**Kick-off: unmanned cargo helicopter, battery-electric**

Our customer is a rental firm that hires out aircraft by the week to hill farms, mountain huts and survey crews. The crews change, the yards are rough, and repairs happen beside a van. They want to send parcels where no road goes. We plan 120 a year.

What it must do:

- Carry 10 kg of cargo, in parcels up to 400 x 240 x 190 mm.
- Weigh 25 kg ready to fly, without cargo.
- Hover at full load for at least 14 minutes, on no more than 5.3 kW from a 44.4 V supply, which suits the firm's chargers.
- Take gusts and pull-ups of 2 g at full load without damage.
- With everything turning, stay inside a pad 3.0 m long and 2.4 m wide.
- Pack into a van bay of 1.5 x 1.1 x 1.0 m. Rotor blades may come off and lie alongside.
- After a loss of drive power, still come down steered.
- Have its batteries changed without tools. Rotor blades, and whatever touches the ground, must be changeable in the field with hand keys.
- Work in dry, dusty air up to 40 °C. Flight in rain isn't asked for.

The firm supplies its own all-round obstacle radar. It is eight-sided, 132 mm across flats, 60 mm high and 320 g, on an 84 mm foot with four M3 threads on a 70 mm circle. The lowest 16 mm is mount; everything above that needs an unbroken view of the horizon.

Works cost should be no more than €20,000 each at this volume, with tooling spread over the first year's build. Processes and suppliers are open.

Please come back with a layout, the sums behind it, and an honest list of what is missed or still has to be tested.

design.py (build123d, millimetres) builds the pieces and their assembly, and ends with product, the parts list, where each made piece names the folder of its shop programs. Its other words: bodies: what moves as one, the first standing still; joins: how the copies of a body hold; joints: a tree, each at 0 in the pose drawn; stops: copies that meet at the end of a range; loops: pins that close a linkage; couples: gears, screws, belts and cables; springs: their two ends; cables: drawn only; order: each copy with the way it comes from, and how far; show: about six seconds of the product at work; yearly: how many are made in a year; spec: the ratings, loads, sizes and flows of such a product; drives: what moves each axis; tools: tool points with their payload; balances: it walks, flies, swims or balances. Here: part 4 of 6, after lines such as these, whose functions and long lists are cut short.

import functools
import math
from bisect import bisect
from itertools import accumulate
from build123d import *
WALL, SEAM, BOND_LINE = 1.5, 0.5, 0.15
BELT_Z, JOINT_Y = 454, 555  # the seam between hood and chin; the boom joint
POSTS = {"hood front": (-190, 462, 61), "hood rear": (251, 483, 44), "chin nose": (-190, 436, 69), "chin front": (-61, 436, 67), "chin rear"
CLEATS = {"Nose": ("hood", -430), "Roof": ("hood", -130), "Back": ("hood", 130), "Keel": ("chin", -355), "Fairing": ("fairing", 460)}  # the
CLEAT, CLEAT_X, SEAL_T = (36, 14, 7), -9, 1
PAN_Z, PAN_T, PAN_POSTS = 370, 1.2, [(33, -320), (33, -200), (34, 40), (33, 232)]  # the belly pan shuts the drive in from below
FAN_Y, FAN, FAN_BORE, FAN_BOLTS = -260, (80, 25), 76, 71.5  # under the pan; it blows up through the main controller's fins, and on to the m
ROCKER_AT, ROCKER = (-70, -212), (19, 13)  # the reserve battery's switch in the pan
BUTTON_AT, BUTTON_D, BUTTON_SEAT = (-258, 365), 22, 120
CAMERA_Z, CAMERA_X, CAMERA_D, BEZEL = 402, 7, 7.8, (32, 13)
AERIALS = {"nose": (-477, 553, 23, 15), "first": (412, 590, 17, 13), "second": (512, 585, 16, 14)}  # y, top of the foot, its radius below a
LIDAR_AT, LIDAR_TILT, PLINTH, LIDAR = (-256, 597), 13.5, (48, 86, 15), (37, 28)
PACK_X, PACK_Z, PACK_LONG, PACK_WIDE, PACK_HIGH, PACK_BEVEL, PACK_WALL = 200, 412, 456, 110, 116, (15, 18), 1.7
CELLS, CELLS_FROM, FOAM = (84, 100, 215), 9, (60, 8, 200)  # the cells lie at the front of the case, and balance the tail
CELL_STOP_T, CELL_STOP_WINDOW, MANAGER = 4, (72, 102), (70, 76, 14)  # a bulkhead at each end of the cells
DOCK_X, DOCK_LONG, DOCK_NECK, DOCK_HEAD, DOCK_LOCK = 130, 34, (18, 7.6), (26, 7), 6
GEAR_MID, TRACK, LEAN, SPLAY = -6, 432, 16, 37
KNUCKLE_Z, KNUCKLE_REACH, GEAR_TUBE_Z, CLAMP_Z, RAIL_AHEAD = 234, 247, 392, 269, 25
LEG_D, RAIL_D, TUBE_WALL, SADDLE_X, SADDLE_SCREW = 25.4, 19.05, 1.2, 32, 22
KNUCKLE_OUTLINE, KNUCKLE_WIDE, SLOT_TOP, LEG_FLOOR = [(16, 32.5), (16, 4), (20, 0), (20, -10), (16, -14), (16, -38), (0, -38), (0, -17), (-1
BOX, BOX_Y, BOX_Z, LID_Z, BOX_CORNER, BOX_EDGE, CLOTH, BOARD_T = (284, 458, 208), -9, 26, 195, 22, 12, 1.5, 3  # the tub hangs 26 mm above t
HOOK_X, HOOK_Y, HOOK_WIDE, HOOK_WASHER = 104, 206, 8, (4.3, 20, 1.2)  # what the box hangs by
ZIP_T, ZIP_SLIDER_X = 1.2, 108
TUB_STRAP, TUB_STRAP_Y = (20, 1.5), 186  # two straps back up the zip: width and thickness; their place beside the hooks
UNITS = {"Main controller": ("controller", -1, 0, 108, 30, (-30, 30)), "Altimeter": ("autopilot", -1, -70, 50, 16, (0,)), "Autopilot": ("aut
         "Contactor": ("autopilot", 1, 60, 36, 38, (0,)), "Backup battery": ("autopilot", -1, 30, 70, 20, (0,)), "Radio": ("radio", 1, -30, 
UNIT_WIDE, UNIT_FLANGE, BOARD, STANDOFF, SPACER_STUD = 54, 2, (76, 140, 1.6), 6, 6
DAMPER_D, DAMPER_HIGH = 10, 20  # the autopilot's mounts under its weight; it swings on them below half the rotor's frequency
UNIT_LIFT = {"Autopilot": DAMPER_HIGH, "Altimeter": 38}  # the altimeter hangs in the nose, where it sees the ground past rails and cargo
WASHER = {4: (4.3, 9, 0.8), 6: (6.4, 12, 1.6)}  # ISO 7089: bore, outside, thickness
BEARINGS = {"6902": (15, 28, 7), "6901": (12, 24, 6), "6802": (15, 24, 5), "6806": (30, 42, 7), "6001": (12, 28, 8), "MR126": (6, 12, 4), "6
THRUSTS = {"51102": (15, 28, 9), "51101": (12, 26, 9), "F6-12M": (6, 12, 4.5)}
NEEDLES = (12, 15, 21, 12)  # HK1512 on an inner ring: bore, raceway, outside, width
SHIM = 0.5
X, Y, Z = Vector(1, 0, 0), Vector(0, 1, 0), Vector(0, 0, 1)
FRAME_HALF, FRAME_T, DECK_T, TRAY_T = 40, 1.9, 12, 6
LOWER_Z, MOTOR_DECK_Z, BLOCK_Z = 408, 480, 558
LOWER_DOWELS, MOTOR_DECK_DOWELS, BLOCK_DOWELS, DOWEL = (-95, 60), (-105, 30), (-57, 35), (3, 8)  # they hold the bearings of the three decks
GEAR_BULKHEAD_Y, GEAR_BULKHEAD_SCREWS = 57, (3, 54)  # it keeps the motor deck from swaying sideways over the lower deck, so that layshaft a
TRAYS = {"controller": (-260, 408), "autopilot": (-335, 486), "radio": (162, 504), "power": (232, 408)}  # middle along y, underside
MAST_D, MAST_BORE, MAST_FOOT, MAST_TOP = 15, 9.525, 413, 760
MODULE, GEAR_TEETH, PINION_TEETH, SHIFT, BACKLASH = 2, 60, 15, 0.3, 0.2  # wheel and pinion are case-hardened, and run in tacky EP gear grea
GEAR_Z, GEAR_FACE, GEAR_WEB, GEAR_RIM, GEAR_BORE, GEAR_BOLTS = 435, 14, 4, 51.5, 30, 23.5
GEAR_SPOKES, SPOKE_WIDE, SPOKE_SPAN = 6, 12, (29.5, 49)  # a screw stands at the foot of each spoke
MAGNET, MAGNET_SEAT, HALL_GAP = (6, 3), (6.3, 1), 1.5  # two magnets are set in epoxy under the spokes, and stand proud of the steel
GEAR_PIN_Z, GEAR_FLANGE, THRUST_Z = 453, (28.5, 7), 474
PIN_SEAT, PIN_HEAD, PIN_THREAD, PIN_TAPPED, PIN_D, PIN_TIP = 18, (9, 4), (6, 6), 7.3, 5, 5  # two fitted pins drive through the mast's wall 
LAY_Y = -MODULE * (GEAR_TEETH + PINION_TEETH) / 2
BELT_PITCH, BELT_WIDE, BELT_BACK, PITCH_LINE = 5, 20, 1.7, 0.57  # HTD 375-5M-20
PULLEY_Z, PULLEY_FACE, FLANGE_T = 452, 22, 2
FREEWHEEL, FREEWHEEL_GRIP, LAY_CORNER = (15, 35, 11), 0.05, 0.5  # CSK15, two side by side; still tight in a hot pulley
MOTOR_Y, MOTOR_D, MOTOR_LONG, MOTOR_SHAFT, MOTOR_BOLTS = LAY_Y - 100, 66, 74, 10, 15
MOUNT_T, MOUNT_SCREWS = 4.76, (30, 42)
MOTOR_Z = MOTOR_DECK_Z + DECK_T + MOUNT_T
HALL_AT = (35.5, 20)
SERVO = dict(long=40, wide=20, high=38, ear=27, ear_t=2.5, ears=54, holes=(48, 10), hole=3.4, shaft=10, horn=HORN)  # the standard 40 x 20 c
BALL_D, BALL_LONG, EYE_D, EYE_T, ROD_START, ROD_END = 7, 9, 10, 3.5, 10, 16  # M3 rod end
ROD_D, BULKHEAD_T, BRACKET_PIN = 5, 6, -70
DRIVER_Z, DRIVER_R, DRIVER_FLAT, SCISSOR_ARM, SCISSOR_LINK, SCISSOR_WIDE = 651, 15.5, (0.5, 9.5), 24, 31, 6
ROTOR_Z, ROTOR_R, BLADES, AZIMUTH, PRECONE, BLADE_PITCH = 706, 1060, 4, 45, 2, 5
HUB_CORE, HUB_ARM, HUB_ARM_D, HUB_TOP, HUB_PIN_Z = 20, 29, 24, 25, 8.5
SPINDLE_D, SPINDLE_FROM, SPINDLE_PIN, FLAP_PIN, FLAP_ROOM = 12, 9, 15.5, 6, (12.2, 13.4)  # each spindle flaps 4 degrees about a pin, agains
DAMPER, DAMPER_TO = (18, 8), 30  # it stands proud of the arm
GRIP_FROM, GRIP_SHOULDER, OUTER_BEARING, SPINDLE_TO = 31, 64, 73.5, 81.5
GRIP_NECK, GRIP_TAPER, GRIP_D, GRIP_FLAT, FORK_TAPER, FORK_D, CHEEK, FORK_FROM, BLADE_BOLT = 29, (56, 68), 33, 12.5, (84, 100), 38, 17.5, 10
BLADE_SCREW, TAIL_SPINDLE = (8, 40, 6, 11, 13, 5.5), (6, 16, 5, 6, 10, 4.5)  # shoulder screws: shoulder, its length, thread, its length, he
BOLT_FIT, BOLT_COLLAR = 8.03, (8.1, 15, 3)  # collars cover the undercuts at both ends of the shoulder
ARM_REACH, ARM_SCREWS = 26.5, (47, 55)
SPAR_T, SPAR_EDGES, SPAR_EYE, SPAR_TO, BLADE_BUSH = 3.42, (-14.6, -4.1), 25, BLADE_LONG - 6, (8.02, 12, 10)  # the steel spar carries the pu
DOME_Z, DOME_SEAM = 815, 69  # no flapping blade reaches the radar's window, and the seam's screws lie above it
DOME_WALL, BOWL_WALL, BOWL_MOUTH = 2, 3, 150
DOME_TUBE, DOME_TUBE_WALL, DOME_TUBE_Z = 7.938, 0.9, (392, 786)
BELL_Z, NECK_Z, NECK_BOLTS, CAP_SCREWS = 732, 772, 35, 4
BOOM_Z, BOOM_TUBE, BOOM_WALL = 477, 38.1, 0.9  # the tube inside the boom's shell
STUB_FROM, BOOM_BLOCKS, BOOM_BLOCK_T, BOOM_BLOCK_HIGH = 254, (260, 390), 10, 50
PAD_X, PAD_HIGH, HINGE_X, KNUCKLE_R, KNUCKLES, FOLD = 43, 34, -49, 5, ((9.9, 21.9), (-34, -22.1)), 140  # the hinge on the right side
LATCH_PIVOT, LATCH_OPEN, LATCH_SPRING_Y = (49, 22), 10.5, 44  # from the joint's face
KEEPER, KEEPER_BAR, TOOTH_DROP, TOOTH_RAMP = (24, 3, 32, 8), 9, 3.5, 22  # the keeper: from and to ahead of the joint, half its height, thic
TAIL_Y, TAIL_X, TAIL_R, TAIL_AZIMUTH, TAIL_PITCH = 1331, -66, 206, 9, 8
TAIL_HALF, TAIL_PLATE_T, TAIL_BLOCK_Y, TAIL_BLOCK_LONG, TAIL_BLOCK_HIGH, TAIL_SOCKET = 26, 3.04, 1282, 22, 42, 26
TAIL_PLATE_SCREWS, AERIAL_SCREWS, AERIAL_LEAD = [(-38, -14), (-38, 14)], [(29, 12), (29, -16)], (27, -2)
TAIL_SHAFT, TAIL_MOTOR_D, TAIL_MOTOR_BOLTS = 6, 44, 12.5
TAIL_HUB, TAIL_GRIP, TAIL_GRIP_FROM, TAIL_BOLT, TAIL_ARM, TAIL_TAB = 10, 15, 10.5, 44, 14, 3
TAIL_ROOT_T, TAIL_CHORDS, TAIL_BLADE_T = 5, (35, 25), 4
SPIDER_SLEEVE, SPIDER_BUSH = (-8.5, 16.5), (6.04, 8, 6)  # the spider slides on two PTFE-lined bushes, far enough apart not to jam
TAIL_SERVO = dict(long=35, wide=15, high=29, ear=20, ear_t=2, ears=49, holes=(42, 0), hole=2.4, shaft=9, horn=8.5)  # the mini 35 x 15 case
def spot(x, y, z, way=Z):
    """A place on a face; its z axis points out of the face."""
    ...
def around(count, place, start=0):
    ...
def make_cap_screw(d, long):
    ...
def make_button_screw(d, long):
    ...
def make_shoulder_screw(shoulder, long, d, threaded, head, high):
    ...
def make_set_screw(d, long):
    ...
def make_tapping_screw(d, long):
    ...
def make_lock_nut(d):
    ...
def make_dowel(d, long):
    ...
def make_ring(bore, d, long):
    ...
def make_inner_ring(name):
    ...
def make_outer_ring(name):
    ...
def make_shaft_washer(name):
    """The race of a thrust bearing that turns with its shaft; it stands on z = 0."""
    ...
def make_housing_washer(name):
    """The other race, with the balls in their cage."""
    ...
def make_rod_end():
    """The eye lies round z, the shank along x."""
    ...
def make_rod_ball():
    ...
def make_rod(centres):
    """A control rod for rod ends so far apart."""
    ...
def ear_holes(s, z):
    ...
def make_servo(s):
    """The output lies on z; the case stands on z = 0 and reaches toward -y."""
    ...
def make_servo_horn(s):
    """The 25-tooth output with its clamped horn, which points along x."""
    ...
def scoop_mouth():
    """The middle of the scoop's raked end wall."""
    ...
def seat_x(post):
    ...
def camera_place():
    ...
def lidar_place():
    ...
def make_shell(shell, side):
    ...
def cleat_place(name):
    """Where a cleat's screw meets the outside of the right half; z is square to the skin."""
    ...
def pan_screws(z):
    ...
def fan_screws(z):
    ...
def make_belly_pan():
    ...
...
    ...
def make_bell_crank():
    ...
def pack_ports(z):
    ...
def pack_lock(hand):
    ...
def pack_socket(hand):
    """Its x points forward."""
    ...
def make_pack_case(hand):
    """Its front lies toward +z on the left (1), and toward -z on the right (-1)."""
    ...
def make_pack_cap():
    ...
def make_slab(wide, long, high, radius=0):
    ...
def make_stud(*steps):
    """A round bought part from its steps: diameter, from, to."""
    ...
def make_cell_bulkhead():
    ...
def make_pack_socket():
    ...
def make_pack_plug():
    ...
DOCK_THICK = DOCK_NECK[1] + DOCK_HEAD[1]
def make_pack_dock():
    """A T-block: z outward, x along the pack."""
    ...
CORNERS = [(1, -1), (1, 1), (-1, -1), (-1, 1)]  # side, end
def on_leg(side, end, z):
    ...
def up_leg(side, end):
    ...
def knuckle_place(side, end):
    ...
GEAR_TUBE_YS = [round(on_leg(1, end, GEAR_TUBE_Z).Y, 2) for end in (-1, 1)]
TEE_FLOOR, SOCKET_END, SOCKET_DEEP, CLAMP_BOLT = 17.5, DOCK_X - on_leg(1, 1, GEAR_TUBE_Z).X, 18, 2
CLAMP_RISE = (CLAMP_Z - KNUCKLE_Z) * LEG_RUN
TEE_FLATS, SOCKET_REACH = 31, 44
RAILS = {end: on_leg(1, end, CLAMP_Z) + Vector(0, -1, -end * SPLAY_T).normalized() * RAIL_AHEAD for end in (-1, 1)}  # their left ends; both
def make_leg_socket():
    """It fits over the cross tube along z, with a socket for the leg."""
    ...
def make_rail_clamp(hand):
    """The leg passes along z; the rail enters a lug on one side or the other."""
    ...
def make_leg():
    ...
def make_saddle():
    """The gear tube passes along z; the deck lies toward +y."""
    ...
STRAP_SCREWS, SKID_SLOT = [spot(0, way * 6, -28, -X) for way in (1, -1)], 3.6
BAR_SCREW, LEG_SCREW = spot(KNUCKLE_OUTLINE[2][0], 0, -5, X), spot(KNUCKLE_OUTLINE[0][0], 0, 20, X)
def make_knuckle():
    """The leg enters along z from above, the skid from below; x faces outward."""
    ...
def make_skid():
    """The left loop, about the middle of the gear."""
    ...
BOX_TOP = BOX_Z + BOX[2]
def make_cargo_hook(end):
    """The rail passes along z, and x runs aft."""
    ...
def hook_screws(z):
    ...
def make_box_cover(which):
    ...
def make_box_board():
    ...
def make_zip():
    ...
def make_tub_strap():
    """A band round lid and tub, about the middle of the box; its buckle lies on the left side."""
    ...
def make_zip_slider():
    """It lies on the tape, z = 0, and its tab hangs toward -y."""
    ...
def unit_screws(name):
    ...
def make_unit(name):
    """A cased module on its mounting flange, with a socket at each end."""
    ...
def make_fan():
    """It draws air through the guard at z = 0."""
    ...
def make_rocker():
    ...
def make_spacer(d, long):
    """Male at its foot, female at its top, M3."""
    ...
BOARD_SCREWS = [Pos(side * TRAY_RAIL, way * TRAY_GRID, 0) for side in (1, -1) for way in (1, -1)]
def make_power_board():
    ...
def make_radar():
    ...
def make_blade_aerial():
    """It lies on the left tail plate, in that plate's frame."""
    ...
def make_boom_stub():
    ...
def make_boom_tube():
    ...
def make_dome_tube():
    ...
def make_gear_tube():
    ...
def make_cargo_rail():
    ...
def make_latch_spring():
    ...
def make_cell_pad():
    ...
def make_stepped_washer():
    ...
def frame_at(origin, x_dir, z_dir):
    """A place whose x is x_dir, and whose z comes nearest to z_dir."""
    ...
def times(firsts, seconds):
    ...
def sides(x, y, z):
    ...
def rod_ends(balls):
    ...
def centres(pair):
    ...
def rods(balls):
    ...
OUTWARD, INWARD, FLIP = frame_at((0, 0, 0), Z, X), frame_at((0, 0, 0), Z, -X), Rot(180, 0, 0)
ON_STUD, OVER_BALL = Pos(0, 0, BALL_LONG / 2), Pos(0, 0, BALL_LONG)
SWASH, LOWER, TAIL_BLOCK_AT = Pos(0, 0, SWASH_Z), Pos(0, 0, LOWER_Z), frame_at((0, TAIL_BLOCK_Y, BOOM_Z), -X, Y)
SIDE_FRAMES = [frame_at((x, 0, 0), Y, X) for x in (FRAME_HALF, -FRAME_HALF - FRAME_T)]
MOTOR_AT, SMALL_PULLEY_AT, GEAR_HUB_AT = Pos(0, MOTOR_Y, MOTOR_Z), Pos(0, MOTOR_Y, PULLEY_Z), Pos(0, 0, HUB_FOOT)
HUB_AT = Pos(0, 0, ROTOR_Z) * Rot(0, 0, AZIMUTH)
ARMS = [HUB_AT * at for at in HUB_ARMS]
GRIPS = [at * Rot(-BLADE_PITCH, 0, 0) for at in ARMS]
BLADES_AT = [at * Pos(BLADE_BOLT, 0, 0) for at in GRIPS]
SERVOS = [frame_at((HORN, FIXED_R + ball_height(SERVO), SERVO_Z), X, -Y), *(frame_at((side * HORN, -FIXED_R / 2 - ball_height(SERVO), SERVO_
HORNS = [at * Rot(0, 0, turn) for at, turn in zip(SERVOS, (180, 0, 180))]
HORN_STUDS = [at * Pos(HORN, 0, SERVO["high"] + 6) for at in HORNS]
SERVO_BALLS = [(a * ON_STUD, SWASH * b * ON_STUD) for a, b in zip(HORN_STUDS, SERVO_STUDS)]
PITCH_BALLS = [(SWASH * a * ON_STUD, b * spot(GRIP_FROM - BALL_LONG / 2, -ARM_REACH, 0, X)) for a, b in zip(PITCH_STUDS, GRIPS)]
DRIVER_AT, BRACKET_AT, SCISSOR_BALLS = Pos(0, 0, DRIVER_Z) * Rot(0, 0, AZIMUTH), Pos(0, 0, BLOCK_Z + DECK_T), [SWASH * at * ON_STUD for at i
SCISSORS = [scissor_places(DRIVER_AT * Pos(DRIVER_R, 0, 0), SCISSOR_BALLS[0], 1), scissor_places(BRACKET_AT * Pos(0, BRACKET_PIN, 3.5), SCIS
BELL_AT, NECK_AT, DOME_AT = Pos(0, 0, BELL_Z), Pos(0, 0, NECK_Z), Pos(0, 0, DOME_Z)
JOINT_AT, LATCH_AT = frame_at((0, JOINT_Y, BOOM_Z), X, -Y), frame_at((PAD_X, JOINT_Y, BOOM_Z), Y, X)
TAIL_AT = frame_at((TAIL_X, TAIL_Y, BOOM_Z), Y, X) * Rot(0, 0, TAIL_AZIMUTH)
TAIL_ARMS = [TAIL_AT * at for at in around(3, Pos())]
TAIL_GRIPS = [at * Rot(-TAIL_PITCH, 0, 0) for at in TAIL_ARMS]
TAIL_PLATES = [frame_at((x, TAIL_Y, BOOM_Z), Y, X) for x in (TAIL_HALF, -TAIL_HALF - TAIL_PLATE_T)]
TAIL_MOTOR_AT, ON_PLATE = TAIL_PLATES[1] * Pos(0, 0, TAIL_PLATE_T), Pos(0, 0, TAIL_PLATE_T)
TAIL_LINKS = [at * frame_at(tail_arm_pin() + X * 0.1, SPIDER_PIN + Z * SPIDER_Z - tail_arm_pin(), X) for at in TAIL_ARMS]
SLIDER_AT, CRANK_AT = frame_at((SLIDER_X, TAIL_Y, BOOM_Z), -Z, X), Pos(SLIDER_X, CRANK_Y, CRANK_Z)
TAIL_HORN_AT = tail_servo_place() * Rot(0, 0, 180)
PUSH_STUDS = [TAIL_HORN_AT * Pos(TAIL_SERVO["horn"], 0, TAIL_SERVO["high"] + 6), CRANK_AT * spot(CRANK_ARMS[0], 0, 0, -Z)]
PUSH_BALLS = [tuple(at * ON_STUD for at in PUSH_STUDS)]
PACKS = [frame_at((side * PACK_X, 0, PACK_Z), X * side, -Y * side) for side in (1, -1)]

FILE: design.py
PACK_SOCKETS, PACK_LOCKS = ([at * place(hand) for at, hand in zip(PACKS, (1, -1))] for place in (pack_socket, pack_lock))
CELLS_AT = [at * Pos(0, 0, hand * CELLS_FROM) * Rot(0, 90 - 90 * hand, 0) for at, hand in zip(PACKS, (1, -1))]
PACK_CAPS = times(PACKS, [Pos(0, 0, PACK_LONG / 2), FLIP * Pos(0, 0, PACK_LONG / 2)])
DOCKS = [frame_at((side * DOCK_X, GEAR_TUBE_YS[end > 0], GEAR_TUBE_Z), Y * side, X * side) for side, end in CORNERS]
KNUCKLE_AT = [knuckle_place(*corner) for corner in CORNERS]


def tee_at(origin, main, branch):
    return Location(Plane(origin, x_dir=branch - main * branch.dot(main), z_dir=main))


CLAMPS = [tee_at(on_leg(side, end, CLAMP_Z), up_leg(side, end), -X * side) for side, end in CORNERS]
RAIL_HALF, GEAR_TUBE_HALF, BOX_AT = RAILS[1].X - 1, on_leg(1, 1, GEAR_TUBE_Z).X + SOCKET_DEEP, Pos(0, BOX_Y, 0)
TRAY_AT = {name: Pos(0, *at) for name, at in TRAYS.items()}
UNIT_AT = {name: TRAY_AT[tray] * (Pos(0, y, TRAY_T) if face > 0 else Pos(0, y, 0) * FLIP) * Pos(0, 0, UNIT_LIFT.get(name, 0)) for name, (tray, face, y, *_) in UNITS.items()}
FAN_AT, ROCKER_PLACE = Pos(0, FAN_Y, PAN_Z - PAN_T - FAN[1]), Pos(*ROCKER_AT, PAN_Z - PAN_T) * FLIP
BOARD_AT = TRAY_AT["power"] * Pos(0, 0, TRAY_T + STANDOFF)
BUTTON_PLACE, CLEAT_AT = spot(BUTTON_SEAT, *BUTTON_AT, X), [cleat_place(name) for name in CLEATS]


def spacers(long):
    return [at for y, z, length in POSTS.values() if length == long for at in sides(FRAME_HALF + FRAME_T, y, z)]


def scoop_screens():
    left = Plane(scoop_mouth())
    return [scoop_mouth(), Location(Plane(**{k: Vector(-v.X, v.Y, v.Z) for k, v in (("origin", left.origin), ("x_dir", left.x_dir), ("z_dir", left.z_dir))}))]


AT = {
    # Frame
    "Lower deck": [LOWER],
    "Motor deck": [Pos(0, 0, MOTOR_DECK_Z)],
    "Bearing block": [Pos(0, 0, BLOCK_Z)],
    "Servo bulkhead": [frame_at((0, y + BULKHEAD_T / 2, BULKHEAD_Z), X, -Y) for y in bulkhead_ys()],
    "Gear bulkhead": [frame_at((0, GEAR_BULKHEAD_Y + BULKHEAD_T / 2, DECK_TOP), X, -Y)],
    "Side frame": SIDE_FRAMES,
    "Window trim 1": SIDE_FRAMES,
    "Window trim 2": SIDE_FRAMES,
    "Window trim 3": SIDE_FRAMES,
    "Window trim 5": SIDE_FRAMES,
    "Window trim 6": SIDE_FRAMES,
    "Edge trim": SIDE_FRAMES,
    "Lower trim": SIDE_FRAMES,
    "Frame screw": [at for y, z in FRAME_SCREWS for at in sides(FRAME_HALF + FRAME_T, y, z)],
    "Frame dowel": [at * Pos(0, 0, -DOWEL[1]) for y, z in FRAME_DOWELS for at in sides(FRAME_HALF + FRAME_T, y, z)],
    "Tray": list(TRAY_AT.values()),
    "Boom block": [frame_at((0, y + BOOM_BLOCK_T / 2, BOOM_Z), X, -Y) for y in BOOM_BLOCKS],
    "Boom stub": [spot(0, STUB_FROM, BOOM_Z, Y)],
    # Main drive
    "Mast": [Pos(0, 0, MAST_FOOT) * Rot(0, 0, AZIMUTH)],
    "Mast bearing inner": [Pos(0, 0, z + DECK_T - BEARINGS["6902"][2]) for z in (LOWER_Z, BLOCK_Z)],
    "Mast bearing outer": [Pos(0, 0, z + DECK_T - BEARINGS["6902"][2]) for z in (LOWER_Z, BLOCK_Z)],
    "Lift bearing race": [Pos(0, 0, THRUST_Z)],
    "Lift bearing cage": [Pos(0, 0, THRUST_Z)],
    "Gear shim": [Pos(0, 0, DECK_TOP)],
    "Gear hub": [GEAR_HUB_AT],
    "Main gear": [Pos(0, 0, GEAR_Z)],
    "Gear washer": around(GEAR_SPOKES, spot(GEAR_BOLTS, 0, WEB_FOOT, -Z)),
    "Gear screw": around(GEAR_SPOKES, spot(GEAR_BOLTS, 0, WEB_FOOT - WASHER[4][2], -Z)),
    "Gear pinch screw": pinch_screws(THRUST_Z, (1, 1)),
    "Speed magnet": around(2, Pos(MAGNET_R, 0, MAGNET_Z)),
    "Hall sensor": [Pos(*HALL_AT, DECK_TOP)],
    "Hall screw": [Pos(HALL_AT[0], HALL_AT[1] - 8, DECK_TOP + 4)],
    "Layshaft": [Pos(0, LAY_Y, LAY_FOOT) * Rot(0, 0, 90 + 180 / PINION_TEETH)],
    "Layshaft shim": [Pos(0, LAY_Y, CAP_Z - SHIM)],
    "Layshaft bearing inner": [Pos(0, LAY_Y, z) for z in (LAY_FOOT, CAP_Z)],
    "Layshaft bearing outer": [Pos(0, LAY_Y, z) for z in (LAY_FOOT, CAP_Z)],
    "Layshaft cap": [Pos(0, LAY_Y, CAP_Z)],
    "Cap screw": [Pos(0, LAY_Y, CAP_Z) * at for at in CAP_BOLT_AT],
    "Freewheel": [Pos(0, LAY_Y, PULLEY_Z + k * FREEWHEEL[2]) for k in range(2)],
    "Big pulley": [Pos(0, LAY_Y, PULLEY_Z)],
    "Small pulley": [SMALL_PULLEY_AT],
    "Motor key": [MOTOR_AT * Rot(0, 0, 180) * key_place()],
    "Pulley screw": [SMALL_PULLEY_AT * PULLEY_SCREW * Pos(0, 0, -0.5)],
    "Belt": [Pos(0, LAY_Y, PULLEY_Z + (PULLEY_FACE - BELT_WIDE) / 2)],
    "Motor mount": [Pos(0, MOTOR_Y, MOTOR_Z - MOUNT_T)],
    "Main stator": [MOTOR_AT],
    "Main bell": [MOTOR_AT * Rot(0, 0, 180)],
    "Motor screw": [MOTOR_AT * at for at in around(4, spot(MOTOR_BOLTS, 0, -MOUNT_T, -Z), 45)],
    "Mount washer": [MOTOR_AT * at for at in mount_screws(0)],
    "Mount screw": [MOTOR_AT * at for at in mount_screws(WASHER[4][2])],
    # Servos and swashplate
    "Servo": SERVOS,
    "Servo horn": HORNS,
    "Servo screw": times(SERVOS, ear_holes(SERVO, SERVO["ear"] + SERVO["ear_t"])),
    "Servo rod": rods(SERVO_BALLS),
    "Servo link eye": rod_ends(SERVO_BALLS),
    "Servo link ball": [at for pair in SERVO_BALLS for at in pair],
    "Horn screw": times(HORN_STUDS, [OVER_BALL]),
    "Fixed ring screw": [SWASH * at * OVER_BALL for at in SERVO_STUDS],
    "Swash ball": [SWASH],
    "Swash socket": [SWASH],
    "Turning ring": [SWASH],
    "Swash bearing inner": [SWASH * Pos(0, 0, SWASH_BEARING_Z)],
    "Swash bearing outer": [SWASH * Pos(0, 0, SWASH_BEARING_Z)],
    "Fixed ring": [SWASH],
    "Scissor bracket": [BRACKET_AT],
    "Bracket screw": [BRACKET_AT * Pos(0, 0, 7) * at for at in BRACKET_SCREWS],
    "Swash driver": [DRIVER_AT],
    "Driver screw": [DRIVER_AT * DRIVER_SCREW * Pos(0, 0, -DRIVER_FLAT[0])],
    "Scissor arm": [arm for arm, _, _ in SCISSORS],
    "Scissor link": [link for _, link, _ in SCISSORS],
    "Scissor pin": [at * Pos(0, 0, -SCISSOR_WIDE) for places in SCISSORS for at in places[:2]],
    "Scissor eye": [eye for _, _, eye in SCISSORS],
    "Scissor ball": SCISSOR_BALLS,
    "Scissor screw": times(SCISSOR_BALLS, [ON_STUD]),
    # Rotor head
    "Hub": [HUB_AT],
    "Hub pin": [*drive_pins(PIN_SEAT, GEAR_PIN_Z), *(HUB_AT * at for at in drive_pins(PIN_SEAT, HUB_PIN_Z, 45))],
    "Hub pinch screw": times([HUB_AT], pinch_screws(HUB_TOP, (1, -1))),
    "Damper": [at * OUTWARD * Pos(0, 0, DAMPER_TO - DAMPER[1]) for at in ARMS],
    "Spindle": times(ARMS, [OUTWARD]),
    "Spindle pin": [HUB_AT * at * Pos(0, 0, -HUB_ARM_D) for at in FLAP_PINS],
    "Stepped washer": [at * OUTWARD * Pos(0, 0, DAMPER_TO) for at in ARMS],
    "Root bearing inner": [at * OUTWARD * Pos(0, 0, GRIP_FROM) for at in ARMS],
    "Root bearing outer": [at * OUTWARD * Pos(0, 0, GRIP_FROM) for at in ARMS],
    "Grip": times(GRIPS, [OUTWARD]),
    "Pull bearing race": [at * Pos(GRIP_SHOULDER + THRUSTS["51101"][2], 0, 0) * INWARD for at in ARMS],
    "Pull bearing cage": [at * Pos(GRIP_SHOULDER + THRUSTS["51101"][2], 0, 0) * INWARD for at in ARMS],
    "Spindle shim": [at * OUTWARD * Pos(0, 0, OUTER_BEARING - SHIM) for at in ARMS],
    "Tip bearing inner": [at * OUTWARD * Pos(0, 0, OUTER_BEARING) for at in ARMS],
    "Tip bearing outer": [at * OUTWARD * Pos(0, 0, OUTER_BEARING) for at in ARMS],
    "Spindle washer": [at * OUTWARD * Pos(0, 0, SPINDLE_TO) for at in ARMS],
    "Spindle screw": [at * OUTWARD * Pos(0, 0, SPINDLE_TO + 2) for at in ARMS],
    "Fork liner": times(GRIPS, [OUTWARD]),
    "Pitch arm": GRIPS,
    "Pitch arm screw": times(GRIPS, [spot(u, -GRIP_FLAT - 5, 0, -Y) for u in ARM_SCREWS]),
    "Pitch rod": rods(PITCH_BALLS),
    "Pitch link eye": rod_ends(PITCH_BALLS),
    "Pitch link ball": [at for pair in PITCH_BALLS for at in pair],
    "Turning ring screw": [SWASH * at * OVER_BALL for at in PITCH_STUDS],
    "Pitch link screw": times(GRIPS, [spot(GRIP_FROM + 5, -ARM_REACH, 0, X)]),
    "Pitch link nut": times(GRIPS, [spot(GRIP_FROM - BALL_LONG, -ARM_REACH, 0, -X)]),
    "Main blade": BLADES_AT,
    "Blade underside": times(BLADES_AT, [FLIP]),
    "Blade spar": times(BLADES_AT, [Pos(0, 0, -SPAR_T / 2)]),
    "Blade bush": times(BLADES_AT, [Pos(0, 0, -BLADE_BUSH[2] / 2)]),
    "Blade collar": times(BLADES_AT, [spot(0, 0, way * CHEEK, Z * way) for way in (1, -1)]),
    "Blade bolt": times(BLADES_AT, [Pos(0, 0, CHEEK + BOLT_COLLAR[2])]),
    "Blade washer": times(BLADES_AT, [spot(0, 0, -CHEEK - BOLT_COLLAR[2], -Z)]),
    "Blade nut": times(BLADES_AT, [spot(0, 0, -CHEEK - BOLT_COLLAR[2] - WASHER[6][2], -Z)]),
    # Dome
    "Tube foot": [LOWER],
    "Foot screw": [LOWER * at * Pos(0, 0, 4) for at in FOOT_SCREWS],
    "Dome tube": [Pos(0, 0, DOME_TUBE_Z[0])],
    "Foot set screw": [LOWER * TUBE_FOOT_SCREW * Pos(0, 0, DOME_TUBE / 2 - 4)],
    "Dome bearing inner": [Pos(0, 0, MAST_TOP - BEARINGS["6802"][2])],
    "Dome bearing outer": [Pos(0, 0, MAST_TOP - BEARINGS["6802"][2])],
    "Steady bearing inner": [BELL_AT],
    "Steady bearing outer": [BELL_AT],
    "Dome bell": [BELL_AT],
    "Bell screw": [BELL_AT * BELL_SCREW * Pos(0, 0, DOME_TUBE / 2 + 12 - BELL_SCREW.position.X)],
    "Flange screw": times([BELL_AT], FLANGE_SCREWS),
    "Dome neck": [NECK_AT],
    "Neck screw": [NECK_AT * at for at in NECK_SCREWS],
    "Dome base": [DOME_AT],
    "Dome grommet": [Pos(0, 0, DOME_TUBE_Z[1])],
    "Radar": [DOME_AT * Pos(0, 0, BOWL_WALL)],
    "Radar screw": around(4, spot(NECK_BOLTS, 0, DOME_Z - 2, -Z)),
    "Dome cap": [DOME_AT],
    "Dome screw": times([DOME_AT], dome_screws()),
    # Boom
    "Joint bulkhead": [JOINT_AT, JOINT_AT * FLIP],
    "Hinge pin": [spot(HINGE_X, JOINT_Y, BOOM_Z + way * (PAD_HIGH - 24), Z * way) for way in (1, -1)],
    "Latch base": [LATCH_AT],
    "Latch hook": [LATCH_AT],
    "Latch pin": [LATCH_AT * spot(LATCH_PIVOT[1], -25, LATCH_PIVOT[0] - PAD_X, Y)],
    "Latch spring": [LATCH_AT * Pos(LATCH_SPRING_Y, 0, 1)],
    "Latch screw": [LATCH_AT * Pos(*at, 6) for at in LATCH_SCREWS],
    "Latch keeper": [LATCH_AT],
    "Keeper screw": [LATCH_AT * Pos(-along, up, KEEPER[3] - 4) for along, up in LATCH_SCREWS],
    "Boom tube": [spot(0, JOINT_Y + 3, BOOM_Z, Y)],
    "Boom sleeve": [Pos()],
    "Lower fin": [fin_place("lower")],
    "Upper fin": [fin_place("upper")],
    "Servo cover": [Pos()],
    "Cover screw": COVER_SCREWS,
    # Tail
    "Tail block": [TAIL_BLOCK_AT],
    "Tail plate left": TAIL_PLATES[:1],
    "Tail plate right": TAIL_PLATES[1:],
    "Tail plate screw": [at for y, z in TAIL_PLATE_SCREWS for at in sides(TAIL_HALF + TAIL_PLATE_T, TAIL_Y + y, BOOM_Z + z)],
    "Tail stator": [TAIL_MOTOR_AT],
    "Tail bell": [TAIL_MOTOR_AT * Rot(0, 0, TAIL_AZIMUTH + 180)],
    "Tail motor screw": [TAIL_PLATES[1] * at for at in around(4, spot(TAIL_MOTOR_BOLTS, 0, 0, -Z), 45)],
    "Tail bearing inner": [TAIL_PLATES[0] * Pos(0, 0, TAIL_PLATE_T - BEARINGS["686"][2])],
    "Tail bearing outer": [TAIL_PLATES[0] * Pos(0, 0, TAIL_PLATE_T - BEARINGS["686"][2])],
    "Blade aerial": [TAIL_PLATES[0] * ON_PLATE],
    "Aerial screw": [TAIL_PLATES[0] * Pos(*at, TAIL_PLATE_T + 3) for at in AERIAL_SCREWS],
    "Tail hub": [TAIL_AT],
    "Tail hub screw": [TAIL_AT * TAIL_HUB_SCREW * Pos(0, 0, TAIL_SHAFT / 2 + 5.5 - TAIL_HUB)],
    "Tail grip": TAIL_GRIPS,
    "Tail grip bearing inner": times(TAIL_ARMS, [OUTWARD * Pos(0, 0, u) for u in (TAIL_GRIP_FROM, TAIL_SHOULDER + 5)]),
    "Tail grip bearing outer": times(TAIL_ARMS, [OUTWARD * Pos(0, 0, u) for u in (TAIL_GRIP_FROM, TAIL_SHOULDER + 5)]),
    "Tail pull bearing race": [at * Pos(TAIL_SHOULDER + 4.5, 0, 0) * INWARD for at in TAIL_ARMS],
    "Tail pull bearing cage": [at * Pos(TAIL_SHOULDER + 4.5, 0, 0) * INWARD for at in TAIL_ARMS],
    "Tail shim": times(TAIL_ARMS, [OUTWARD * Pos(0, 0, u) for u in (TAIL_HUB, TAIL_SHOULDER + 4.5, TAIL_SHOULDER + 9)]),

    "Tail spindle screw": [at * OUTWARD * Pos(0, 0, TAIL_HUB + TAIL_SPINDLE[1]) for at in TAIL_ARMS],
    "Tail fork liner": times(TAIL_GRIPS, [OUTWARD]),
    "Tail blade": times(TAIL_GRIPS, [Pos(TAIL_BOLT, 0, -TAIL_ROOT_T / 2)]),
    "Tail blade bolt": times(TAIL_GRIPS, [Pos(TAIL_BOLT, 0, TAIL_GRIP / 2)]),
    "Tail blade nut": times(TAIL_GRIPS, [spot(TAIL_BOLT, 0, -TAIL_GRIP / 2, -Z)]),
    "Tail spider": [TAIL_AT * Pos(0, 0, SPIDER_Z)],
    "Spider bush": [TAIL_AT * Pos(0, 0, SPIDER_Z + z) for z in (SPIDER_SLEEVE[0], SPIDER_SLEEVE[1] - SPIDER_BUSH[2])],
    "Tail link": TAIL_LINKS,
    "Tail link bush": times(TAIL_LINKS, [Pos(x, 0, -0.1) for x in (0, TAIL_LINK)]),
    "Tail link screw": times(TAIL_LINKS, [Pos(x, 0, 2.4) for x in (0, TAIL_LINK)]),
    "Slider bearing inner": [SLIDER_AT * Pos(0, 0, -BEARINGS["6800"][2] / 2)],
    "Slider bearing outer": [SLIDER_AT * Pos(0, 0, -BEARINGS["6800"][2] / 2)],
    "Tail slider": [SLIDER_AT],
    "Slider pin": [SLIDER_AT * spot(SLIDER_LUG - 10, 0, 0.5, X)],
    "Bell crank": [CRANK_AT],
    "Crank bearing inner": [CRANK_AT],
    "Crank bearing outer": [CRANK_AT],
    "Crank shim": [CRANK_AT * Pos(0, 0, z) for z in (4, -0.5)],
    "Crank screw": [CRANK_AT * spot(0, 0, -0.5, -Z)],
    "Tail servo": [tail_servo_place()],
    "Tail horn": [TAIL_HORN_AT],
    "Tail servo screw": times([tail_servo_place()], ear_holes(TAIL_SERVO, TAIL_SERVO["ear"] + TAIL_SERVO["ear_t"])),
    "Pushrod": rods(PUSH_BALLS),
    "Pushrod eye": rod_ends(PUSH_BALLS),
    "Pushrod ball": list(PUSH_BALLS[0]),
    "Pushrod screw": times(PUSH_STUDS, [OVER_BALL]),
    # Landing gear and cargo box
    "Saddle": [frame_at((side * SADDLE_X, y, GEAR_TUBE_Z), Y, X) for y in GEAR_TUBE_YS for side in (1, -1)],
    "Saddle screw": [LOWER * at * Pos(0, 0, LOWER_Z - GEAR_TUBE_Z) for at in saddle_screws(0)],
    "Gear tube": [spot(-GEAR_TUBE_HALF, y, GEAR_TUBE_Z, X) for y in GEAR_TUBE_YS],
    "Leg socket": [tee_at(on_leg(side, end, GEAR_TUBE_Z), X * side, -up_leg(side, end)) for side, end in CORNERS],
    "Leg": [at * Pos(0, 0, LEG_FLOOR - CLAMP_RISE) for at in CLAMPS],
    "Rail clamp left": CLAMPS[:2],
    "Rail clamp right": CLAMPS[2:],
    "Clamp bolt": times(CLAMPS, [spot(-TEE_FLATS / 2, 0, CLAMP_BOLT, -X)]),
    "Clamp nut": times(CLAMPS, [spot(TEE_FLATS / 2, 0, CLAMP_BOLT, X)]),
    "Cargo rail": [spot(-RAIL_HALF, p.Y, p.Z, X) for p in RAILS.values()],
    "Knuckle": KNUCKLE_AT,
    "Knuckle screw": times(KNUCKLE_AT, [BAR_SCREW]),
    "Leg screw": times(KNUCKLE_AT, [LEG_SCREW * Pos(0, 0, LEG_D / 2 + 3 - LEG_SCREW.position.X)]),
    "Skid": [Pos(0, GEAR_MID, 0) * Rot(0, 0, turn) for turn in (0, 180)],
    "Skid screw": times(KNUCKLE_AT, STRAP_SCREWS),
    "Front hook": [frame_at((side * HOOK_X, RAILS[-1].Y, RAILS[-1].Z), Y, X) for side in (1, -1)],
    "Rear hook": [frame_at((side * HOOK_X, RAILS[1].Y, RAILS[1].Z), Y, X) for side in (1, -1)],
    "Box lid": [BOX_AT],
    "Box tub": [BOX_AT],
    "Box board": [BOX_AT * Pos(0, 0, z) for z in (BOX_TOP - CLOTH - BOARD_T, BOX_Z + CLOTH)],
    "Hook washer": times([BOX_AT], hook_screws(BOX_TOP - CLOTH - BOARD_T)),
    "Hook screw": times([BOX_AT], hook_screws(BOX_TOP - CLOTH - BOARD_T - HOOK_WASHER[2])),
    "Zip": [BOX_AT * Pos(0, 0, LID_Z)],
    "Tub strap": [BOX_AT * Pos(0, end * TUB_STRAP_Y, BOX_Z + BOX[2] / 2) for end in (-1, 1)],
    "Zip slider": [BOX_AT * frame_at((ZIP_SLIDER_X, BOX[1] / 2 + ZIP_T, LID_Z), -X, Y)],
    # Packs
    "Pack dock": DOCKS,
    "Dock screw": times(DOCKS, [Pos(0, 0, DOCK_THICK - 6)]),
    "Pack case left": PACKS[:1],
    "Pack case right": PACKS[1:],
    "Pack cap": PACK_CAPS,
    "Pack screw": times(PACK_CAPS, pack_ports(3)),
    "Cell stack": CELLS_AT,
    "Cell pad": times(CELLS_AT, [Rot(0, 0, turn) * frame_at((0, CELLS[1] / 2 - 0.75, CELLS[2] / 2), X, Y) for turn in (0, 180)]),
    "Cell bulkhead": [at * Pos(0, 0, hand * z - CELL_STOP_T / 2) for at, hand in zip(PACKS, (1, -1)) for z in (CELLS_FROM + CELLS[2] + CELL_STOP_T / 2, CELLS_FROM - CELL_STOP_T / 2)],
    "Pack manager": times(CELLS_AT, [FLIP]),
    "Pack socket": PACK_SOCKETS,
    "Pack plug": PACK_SOCKETS,
    "Pack lock": PACK_LOCKS,
    # Electronics
    "Main controller": [UNIT_AT["Main controller"]],
    "Altimeter": [UNIT_AT["Altimeter"]],
    "Autopilot": [UNIT_AT["Autopilot"]],
    "Contactor": [UNIT_AT["Contactor"]],
    "Backup battery": [UNIT_AT["Backup battery"]],
    "Radio": [UNIT_AT["Radio"]],
    "Tail controller": [UNIT_AT["Tail controller"]],
    "Unit screw": [UNIT_AT[name] * at for name in UNITS for at in unit_screws(name)],
    "Autopilot damper": [UNIT_AT["Autopilot"] * at * Pos(0, 0, -UNIT_FLANGE - DAMPER_HIGH) for at in unit_screws("Autopilot")],
    "Altimeter spacer": [UNIT_AT["Altimeter"] * at * Pos(0, 0, -UNIT_FLANGE - UNIT_LIFT["Altimeter"]) for at in unit_screws("Altimeter")],
    "Board spacer": [BOARD_AT * at * Pos(0, 0, -STANDOFF) for at in BOARD_SCREWS],
    "Power board": [BOARD_AT],
    "Board screw": [BOARD_AT * at * Pos(0, 0, BOARD[2]) for at in BOARD_SCREWS],
    # Skin and its fittings
    "Hood spacer": spacers(61),
    "Waist spacer": spacers(44),
    "Hip spacer": spacers(43),
    "Jaw spacer": spacers(69),
    "Cheek spacer": spacers(67),
    "Flank spacer": spacers(55),
    "Fairing spacer": spacers(26),
    "Spacer nut": [spot(side * FRAME_HALF, y, z, -X * side) for y, z, _ in POSTS.values() for side in (1, -1)],
    "Pan spacer": [at * Pos(0, 0, PAN_Z - LOWER_Z) for at in pan_screws(PAN_Z)],
    "Belly pan": [Pos(0, 0, PAN_Z - PAN_T)],
    "Pan screw": pan_screws(PAN_Z - PAN_T),
    "Fan": [FAN_AT],
    "Fan screw": times([FAN_AT], fan_screws(0)),
    "Fan nut": [FAN_AT * at * Pos(0, 0, -FAN[1] - PAN_T) * FLIP for at in fan_screws(0)],
    "Reserve switch": [ROCKER_PLACE],
    "Hood left": [Pos()],
    "Hood right": [Pos()],
    "Chin left": [Pos()],
    "Chin right": [Pos()],
    "Fairing left": [Pos()],
    "Fairing right": [Pos()],
    "Boom shell left": [Pos()],
    "Boom shell right": [Pos()],
    "Shell screw": [at for post, (y, z, _) in POSTS.items() for at in sides(seat_x(post), y, z)],
    "Upper grille left": [Pos()],
    "Upper grille right": [Pos()],
    "Lower grille left": [Pos()],
    "Lower grille right": [Pos()],
    "Nose cleat": [Pos()],
    "Roof cleat": [Pos()],
    "Back cleat": [Pos()],
    "Keel cleat": [Pos()],
    "Fairing cleat": [Pos()],
    "Cleat insert": times(CLEAT_AT, [Pos(0, 0, -WALL - 0.6)]),
    "Cleat seal": times(CLEAT_AT, [Pos(0, 0, -0.15)]),
    "Cleat screw": times(CLEAT_AT, [Pos(0, 0, SEAL_T - 0.2)]),
    "Scoop screen": scoop_screens(),
    "Camera bezel": [Pos()],
    "Camera": [camera_place() * Pos(CAMERA_X, 0, 0)],
    "Stop button": [BUTTON_PLACE],
    "Button nut": [BUTTON_PLACE * spot(0, 0, -WALL, -Z)],
    "Nose aerial foot": [Pos()],
    "First aerial foot": [Pos()],
    "Second aerial foot": [Pos()],
    "Aerial": [Pos(0, y, top) for y, top, *_ in AERIALS.values()],
    "Lidar plinth": [Pos()],
    "Lidar": [lidar_place() * Pos(0, 0, PLINTH[2])],
    "Lidar screw": times([lidar_place()], LIDAR_SCREWS),
}


def copies(name, piece):
    return [at * piece for at in AT[name]]


if __name__ == "__main__":
    assembly = Compound(children=[
        *copies("Lower deck", make_lower_deck()),  # Lower deck
        *copies("Motor deck", make_motor_deck()),  # Motor deck
        *copies("Bearing block", make_bearing_block()),  # Bearing block
        *copies("Servo bulkhead", make_servo_bulkhead()),  # Servo bulkhead
        *copies("Gear bulkhead", make_gear_bulkhead()),  # Gear bulkhead
        *copies("Side frame", make_side_frame()),  # Side frame
        *copies("Window trim 1", make_window_trim(0)),  # Window trim 1
        *copies("Window trim 2", make_window_trim(1)),  # Window trim 2
        *copies("Window trim 3", make_window_trim(2)),  # Window trim 3
        *copies("Window trim 5", make_window_trim(4)),  # Window trim 5
        *copies("Window trim 6", make_window_trim(5)),  # Window trim 6
        *copies("Edge trim", make_edge_trim()),  # Edge trim
        *copies("Lower trim", make_lower_trim()),  # Lower trim
        *copies("Frame screw", make_button_screw(3, 8)),  # Frame screw
        *copies("Frame dowel", make_dowel(*DOWEL)),  # Frame dowel
        *copies("Tray", make_tray()),  # Tray
        *copies("Boom block", make_boom_block()),  # Boom block
        *copies("Boom stub", make_boom_stub()),  # Boom stub
        *copies("Mast", make_mast()),  # Mast
        *copies("Mast bearing inner", make_inner_ring("6902")),  # Mast bearing inner
        *copies("Mast bearing outer", make_outer_ring("6902")),  # Mast bearing outer
        *copies("Lift bearing race", make_shaft_washer("51102")),  # Lift bearing race
        *copies("Lift bearing cage", make_housing_washer("51102")),  # Lift bearing cage
        *copies("Gear shim", make_ring(15.05, 19, SHIM)),  # Gear shim
        *copies("Gear hub", make_gear_hub()),  # Gear hub
        *copies("Main gear", make_main_gear()),  # Main gear
        *copies("Gear washer", make_ring(*WASHER[4])),  # Gear washer
        *copies("Gear screw", make_cap_screw(4, 12)),  # Gear screw
        *copies("Gear pinch screw", make_cap_screw(4, 20)),  # Gear pinch screw
        *copies("Speed magnet", make_stud((MAGNET[0], 0, MAGNET[1]))),  # Speed magnet
        *copies("Hall sensor", make_hall_sensor()),  # Hall sensor
        *copies("Hall screw", make_button_screw(3, 10)),  # Hall screw
        *copies("Layshaft", make_layshaft()),  # Layshaft
        *copies("Layshaft shim", make_ring(12.05, 15.5, SHIM)),  # Layshaft shim
        *copies("Layshaft bearing inner", make_inner_ring("6901")),  # Layshaft bearing inner
        *copies("Layshaft bearing outer", make_outer_ring("6901")),  # Layshaft bearing outer
        *copies("Layshaft cap", make_layshaft_cap()),  # Layshaft cap
        *copies("Cap screw", make_button_screw(3, 10)),  # Cap screw
        *copies("Freewheel", make_freewheel()),  # Freewheel
        *copies("Big pulley", make_big_pulley()),  # Big pulley
        *copies("Small pulley", make_small_pulley()),  # Small pulley
        *copies("Motor key", make_key()),  # Motor key
        *copies("Pulley screw", make_set_screw(4, 6)),  # Pulley screw
        *copies("Belt", make_belt()),  # Belt
        *copies("Motor mount", make_motor_mount()),  # Motor mount
        *copies("Main stator", make_stator(MOTOR_D, MOTOR_LONG, MOTOR_SHAFT, MOTOR_BOLTS, 4)),  # Main stator
        *copies("Main bell", make_main_bell()),  # Main bell
        *copies("Motor screw", make_cap_screw(4, 10)),  # Motor screw
        *copies("Mount washer", make_ring(*WASHER[4])),  # Mount washer
        *copies("Mount screw", make_cap_screw(4, 14)),  # Mount screw
        *copies("Servo", make_servo(SERVO)),  # Servo
        *copies("Servo horn", make_servo_horn(SERVO)),  # Servo horn
        *copies("Servo screw", make_button_screw(3, 8)),  # Servo screw
        *copies("Servo rod", make_rod(centres(SERVO_BALLS[0]))),  # Servo rod
        *copies("Servo link eye", make_rod_end()),  # Servo link eye
        *copies("Servo link ball", make_rod_ball()),  # Servo link ball
        *copies("Horn screw", make_cap_screw(3, 14)),  # Horn screw
        *copies("Fixed ring screw", make_cap_screw(3, 16)),  # Fixed ring screw
        *copies("Swash ball", make_swash_ball()),  # Swash ball
        *copies("Swash socket", make_swash_socket()),  # Swash socket
        *copies("Turning ring", make_turning_ring()),  # Turning ring
        *copies("Swash bearing inner", make_inner_ring("6806")),  # Swash bearing inner
        *copies("Swash bearing outer", make_outer_ring("6806")),  # Swash bearing outer
        *copies("Fixed ring", make_fixed_ring()),  # Fixed ring
        *copies("Scissor bracket", make_scissor_bracket()),  # Scissor bracket
        *copies("Bracket screw", make_cap_screw(3, 14)),  # Bracket screw
        *copies("Swash driver", make_swash_driver()),  # Swash driver
        *copies("Driver screw", make_set_screw(4, 6)),  # Driver screw
        *copies("Scissor arm", make_scissor_arm()),  # Scissor arm
        *copies("Scissor link", make_scissor_link()),  # Scissor link
        *copies("Scissor pin", make_dowel(3, 12)),  # Scissor pin
        *copies("Scissor eye", make_rod_end()),  # Scissor eye
        *copies("Scissor ball", make_rod_ball()),  # Scissor ball
        *copies("Scissor screw", make_cap_screw(3, 14)),  # Scissor screw
        *copies("Hub", make_hub()),  # Hub
        *copies("Hub pin", make_hub_pin()),  # Hub pin
        *copies("Hub pinch screw", make_cap_screw(4, 20)),  # Hub pinch screw
        *copies("Damper", make_ring(SPINDLE_D, *DAMPER)),  # Damper
        *copies("Spindle", make_spindle()),  # Spindle
        *copies("Spindle pin", make_dowel(FLAP_PIN, HUB_ARM_D)),  # Spindle pin
        *copies("Stepped washer", make_stepped_washer()),  # Stepped washer
        *copies("Root bearing inner", make_ring(*NEEDLES[:2], NEEDLES[3])),  # Root bearing inner
        *copies("Root bearing outer", make_ring(NEEDLES[1] + 0.05, *NEEDLES[2:])),  # Root bearing outer
        *copies("Grip", make_grip()),  # Grip
        *copies("Pull bearing race", make_shaft_washer("51101")),  # Pull bearing race
        *copies("Pull bearing cage", make_housing_washer("51101")),  # Pull bearing cage
        *copies("Spindle shim", make_ring(12.05, 17, SHIM)),  # Spindle shim
        *copies("Tip bearing inner", make_inner_ring("6001")),  # Tip bearing inner
        *copies("Tip bearing outer", make_outer_ring("6001")),  # Tip bearing outer
        *copies("Spindle washer", make_ring(6.4, 16, 2)),  # Spindle washer
        *copies("Spindle screw", make_cap_screw(6, 14)),  # Spindle screw
        *copies("Fork liner", make_fork_liner("main")),  # Fork liner
        *copies("Pitch arm", make_pitch_arm()),  # Pitch arm
        *copies("Pitch arm screw", make_cap_screw(3, 10)),  # Pitch arm screw
        *copies("Pitch rod", make_rod(centres(PITCH_BALLS[0]))),  # Pitch rod
        *copies("Pitch link eye", make_rod_end()),  # Pitch link eye
        *copies("Pitch link ball", make_rod_ball()),  # Pitch link ball
        *copies("Turning ring screw", make_cap_screw(3, 16)),  # Turning ring screw
        *copies("Pitch link screw", make_cap_screw(3, 18)),  # Pitch link screw
        *copies("Pitch link nut", make_lock_nut(3)),  # Pitch link nut
        *copies("Main blade", make_blade_half(1)),  # Main blade
        *copies("Blade underside", make_blade_half(-1)),  # Blade underside
        *copies("Blade spar", make_blade_spar()),  # Blade spar
        *copies("Blade bush", make_ring(*BLADE_BUSH)),  # Blade bush
        *copies("Blade collar", make_ring(*BOLT_COLLAR)),  # Blade collar
        *copies("Blade bolt", make_shoulder_screw(*BLADE_SCREW)),  # Blade bolt
        *copies("Blade washer", make_ring(*WASHER[6])),  # Blade washer
        *copies("Blade nut", make_lock_nut(6)),  # Blade nut
        *copies("Tube foot", make_tube_foot()),  # Tube foot
        *copies("Foot screw", make_cap_screw(3, 12)),  # Foot screw
        *copies("Dome tube", make_dome_tube()),  # Dome tube
        *copies("Foot set screw", make_set_screw(4, 5)),  # Foot set screw
        *copies("Dome bearing inner", make_inner_ring("6802")),  # Dome bearing inner
        *copies("Dome bearing outer", make_outer_ring("6802")),  # Dome bearing outer
        *copies("Steady bearing inner", make_inner_ring("6902")),  # Steady bearing inner
        *copies("Steady bearing outer", make_outer_ring("6902")),  # Steady bearing outer
        *copies("Dome bell", make_dome_bell()),  # Dome bell
        *copies("Bell screw", make_set_screw(4, 12)),  # Bell screw
        *copies("Flange screw", make_cap_screw(2.5, 6)),  # Flange screw
        *copies("Dome neck", make_dome_neck()),  # Dome neck
        *copies("Neck screw", make_set_screw(4, 8)),  # Neck screw
        *copies("Dome base", make_dome_base()),  # Dome base
        *copies("Dome grommet", make_ring(5, 10, DOME_Z + BOWL_WALL - DOME_TUBE_Z[1])),  # Dome grommet
        *copies("Radar", make_radar()),  # Radar
        *copies("Radar screw", make_cap_screw(3, 10)),  # Radar screw
        *copies("Dome cap", make_dome_cap()),  # Dome cap
        *copies("Dome screw", make_tapping_screw(2.9, 9.5)),  # Dome screw
        *copies("Joint bulkhead", make_joint_bulkhead()),  # Joint bulkhead
        *copies("Hinge pin", make_dowel(4, 24)),  # Hinge pin
        *copies("Latch base", make_latch_base()),  # Latch base
        *copies("Latch hook", make_latch_hook()),  # Latch hook
        *copies("Latch pin", make_dowel(3, 50)),  # Latch pin
        *copies("Latch spring", make_latch_spring()),  # Latch spring
        *copies("Latch screw", make_cap_screw(4, 12)),  # Latch screw
        *copies("Latch keeper", make_latch_keeper()),  # Latch keeper
        *copies("Keeper screw", make_cap_screw(4, 10)),  # Keeper screw
        *copies("Boom tube", make_boom_tube()),  # Boom tube
        *copies("Boom sleeve", make_boom_sleeve()),  # Boom sleeve
        *copies("Lower fin", make_fin("lower")),  # Lower fin
        *copies("Upper fin", make_fin("upper")),  # Upper fin
        *copies("Servo cover", make_servo_cover()),  # Servo cover
        *copies("Cover screw", make_tapping_screw(2.2, 6.5)),  # Cover screw
        *copies("Tail block", make_tail_block()),  # Tail block
        *copies("Tail plate left", make_tail_plate("left")),  # Tail plate left
        *copies("Tail plate right", make_tail_plate("right")),  # Tail plate right
        *copies("Tail plate screw", make_button_screw(3, 10)),  # Tail plate screw
        *copies("Tail stator", make_stator(TAIL_MOTOR_D, 46, TAIL_SHAFT, TAIL_MOTOR_BOLTS, 3)),  # Tail stator
        *copies("Tail bell", make_bell(TAIL_MOTOR_D, 46, TAIL_SHAFT, 6 - TAIL_X - TAIL_HALF, 9, -TAIL_X - TAIL_HALF)),  # Tail bell
        *copies("Tail motor screw", make_button_screw(3, 8)),  # Tail motor screw
        *copies("Tail bearing inner", make_inner_ring("686")),  # Tail bearing inner
        *copies("Tail bearing outer", make_outer_ring("686")),  # Tail bearing outer
        *copies("Blade aerial", make_blade_aerial()),  # Blade aerial
        *copies("Aerial screw", make_button_screw(3, 6)),  # Aerial screw
        *copies("Tail hub", make_tail_hub()),  # Tail hub
        *copies("Tail hub screw", make_set_screw(4, 6)),  # Tail hub screw
        *copies("Tail grip", make_tail_grip()),  # Tail grip
        *copies("Tail grip bearing inner", make_inner_ring("MR126")),  # Tail grip bearing inner
        *copies("Tail grip bearing outer", make_outer_ring("MR126")),  # Tail grip bearing outer
        *copies("Tail pull bearing race", make_shaft_washer("F6-12M")),  # Tail pull bearing race
        *copies("Tail pull bearing cage", make_housing_washer("F6-12M")),  # Tail pull bearing cage
        *copies("Tail shim", make_ring(6.05, 7.8, 0.5)),  # Tail shim
        *copies("Tail spindle screw", make_shoulder_screw(*TAIL_SPINDLE)),  # Tail spindle screw
        *copies("Tail fork liner", make_fork_liner("tail")),  # Tail fork liner
        *copies("Tail blade", make_tail_blade()),  # Tail blade
        *copies("Tail blade bolt", make_cap_screw(4, 22)),  # Tail blade bolt
        *copies("Tail blade nut", make_lock_nut(4)),  # Tail blade nut
        *copies("Tail spider", make_tail_spider()),  # Tail spider
        *copies("Spider bush", make_ring(*SPIDER_BUSH)),  # Spider bush
        *copies("Tail link", make_tail_link()),  # Tail link
        *copies("Tail link bush", make_ring(2.05, 3, 2.5)),  # Tail link bush
        *copies("Tail link screw", make_cap_screw(2, 5)),  # Tail link screw
        *copies("Slider bearing inner", make_inner_ring("6800")),  # Slider bearing inner
        *copies("Slider bearing outer", make_outer_ring("6800")),  # Slider bearing outer
        *copies("Tail slider", make_tail_slider()),  # Tail slider
        *copies("Slider pin", make_dowel(3, 16)),  # Slider pin
        *copies("Bell crank", make_bell_crank()),  # Bell crank
        *copies("Crank bearing inner", make_inner_ring("684")),  # Crank bearing inner
        *copies("Crank bearing outer", make_outer_ring("684")),  # Crank bearing outer
        *copies("Crank shim", make_ring(4.05, 5.5, 0.5)),  # Crank shim
        *copies("Crank screw", make_cap_screw(4, 10)),  # Crank screw
        *copies("Tail servo", make_servo(TAIL_SERVO)),  # Tail servo
        *copies("Tail horn", make_servo_horn(TAIL_SERVO)),  # Tail horn
        *copies("Tail servo screw", make_tapping_screw(2.2, 6.5)),  # Tail servo screw
        *copies("Pushrod", make_rod(centres(PUSH_BALLS[0]))),  # Pushrod
        *copies("Pushrod eye", make_rod_end()),  # Pushrod eye
        *copies("Pushrod ball", make_rod_ball()),  # Pushrod ball
        *copies("Pushrod screw", make_cap_screw(3, 12)),  # Pushrod screw
        *copies("Saddle", make_saddle()),  # Saddle
        *copies("Saddle screw", make_cap_screw(4, 25)),  # Saddle screw
        *copies("Gear tube", make_gear_tube()),  # Gear tube
        *copies("Leg socket", make_leg_socket()),  # Leg socket
        *copies("Leg", make_leg()),  # Leg
        *copies("Rail clamp left", make_rail_clamp(1)),  # Rail clamp left
        *copies("Rail clamp right", make_rail_clamp(-1)),  # Rail clamp right
        *copies("Clamp bolt", make_cap_screw(4, 40)),  # Clamp bolt
        *copies("Clamp nut", make_lock_nut(4)),  # Clamp nut
        *copies("Cargo rail", make_cargo_rail()),  # Cargo rail
        *copies("Knuckle", make_knuckle()),  # Knuckle
        *copies("Knuckle screw", make_button_screw(3, 6)),  # Knuckle screw
        *copies("Leg screw", make_set_screw(3, 3)),  # Leg screw
        *copies("Skid", make_skid()),  # Skid
        *copies("Skid screw", make_button_screw(4, 16)),  # Skid screw
        *copies("Front hook", make_cargo_hook(-1)),  # Front hook
        *copies("Rear hook", make_cargo_hook(1)),  # Rear hook
        *copies("Box lid", make_box_cover("lid")),  # Box lid
        *copies("Box tub", make_box_cover("tub")),  # Box tub
        *copies("Box board", make_box_board()),  # Box board
        *copies("Hook washer", make_ring(*HOOK_WASHER)),  # Hook washer
        *copies("Hook screw", make_button_screw(4, 12)),  # Hook screw
        *copies("Zip", make_zip()),  # Zip
        *copies("Zip slider", make_zip_slider()),  # Zip slider
        *copies("Tub strap", make_tub_strap()),  # Tub strap
        *copies("Pack dock", make_pack_dock()),  # Pack dock

        *copies("Dock screw", make_cap_screw(5, 16)),  # Dock screw
        *copies("Pack case left", make_pack_case(1)),  # Pack case left
        *copies("Pack case right", make_pack_case(-1)),  # Pack case right
        *copies("Pack cap", make_pack_cap()),  # Pack cap
        *copies("Pack screw", make_cap_screw(3, 10)),  # Pack screw
        *copies("Cell stack", make_slab(*CELLS)),  # Cell stack
        *copies("Cell pad", make_cell_pad()),  # Cell pad
        *copies("Cell bulkhead", make_cell_bulkhead()),  # Cell bulkhead
        *copies("Pack manager", make_slab(*MANAGER, 3)),  # Pack manager
        *copies("Pack socket", make_pack_socket()),  # Pack socket
        *copies("Pack plug", make_pack_plug()),  # Pack plug
        *copies("Pack lock", make_stud((4, -10, 0), (7.5, 0, 12), (16, 12, 15.5))),  # Pack lock
        *copies("Main controller", make_unit("Main controller")),  # Main controller
        *copies("Altimeter", make_unit("Altimeter")),  # Altimeter
        *copies("Autopilot", make_unit("Autopilot")),  # Autopilot
        *copies("Contactor", make_unit("Contactor")),  # Contactor
        *copies("Backup battery", make_unit("Backup battery")),  # Backup battery
        *copies("Radio", make_unit("Radio")),  # Radio
        *copies("Tail controller", make_unit("Tail controller")),  # Tail controller
        *copies("Unit screw", make_button_screw(3, 6)),  # Unit screw
        *copies("Autopilot damper", make_spacer(DAMPER_D, DAMPER_HIGH)),  # Autopilot damper
        *copies("Altimeter spacer", make_spacer(6, UNIT_LIFT["Altimeter"])),  # Altimeter spacer
        *copies("Board spacer", make_spacer(5.5, STANDOFF)),  # Board spacer
        *copies("Power board", make_power_board()),  # Power board
        *copies("Board screw", make_button_screw(3, 6)),  # Board screw
        *copies("Hood spacer", make_spacer(6, 61)),  # Hood spacer
        *copies("Waist spacer", make_spacer(6, 44)),  # Waist spacer
        *copies("Hip spacer", make_spacer(6, 43)),  # Hip spacer
        *copies("Jaw spacer", make_spacer(6, 69)),  # Jaw spacer
        *copies("Cheek spacer", make_spacer(6, 67)),  # Cheek spacer
        *copies("Flank spacer", make_spacer(6, 55)),  # Flank spacer
        *copies("Fairing spacer", make_spacer(6, 26)),  # Fairing spacer
        *copies("Spacer nut", make_lock_nut(3)),  # Spacer nut
        *copies("Pan spacer", make_spacer(6, LOWER_Z - PAN_Z)),  # Pan spacer
        *copies("Belly pan", make_belly_pan()),  # Belly pan
        *copies("Pan screw", make_button_screw(3, 6)),  # Pan screw
        *copies("Fan", make_fan()),  # Fan
        *copies("Fan screw", make_cap_screw(3, 35)),  # Fan screw
        *copies("Fan nut", make_lock_nut(3)),  # Fan nut
        *copies("Reserve switch", make_rocker()),  # Reserve switch
        *copies("Hood left", make_shell("hood", "left")),  # Hood left
        *copies("Hood right", make_shell("hood", "right")),  # Hood right
        *copies("Chin left", make_shell("chin", "left")),  # Chin left
        *copies("Chin right", make_shell("chin", "right")),  # Chin right
        *copies("Fairing left", make_shell("fairing", "left")),  # Fairing left
        *copies("Fairing right", make_shell("fairing", "right")),  # Fairing right
        *copies("Boom shell left", make_shell("boom", "left")),  # Boom shell left
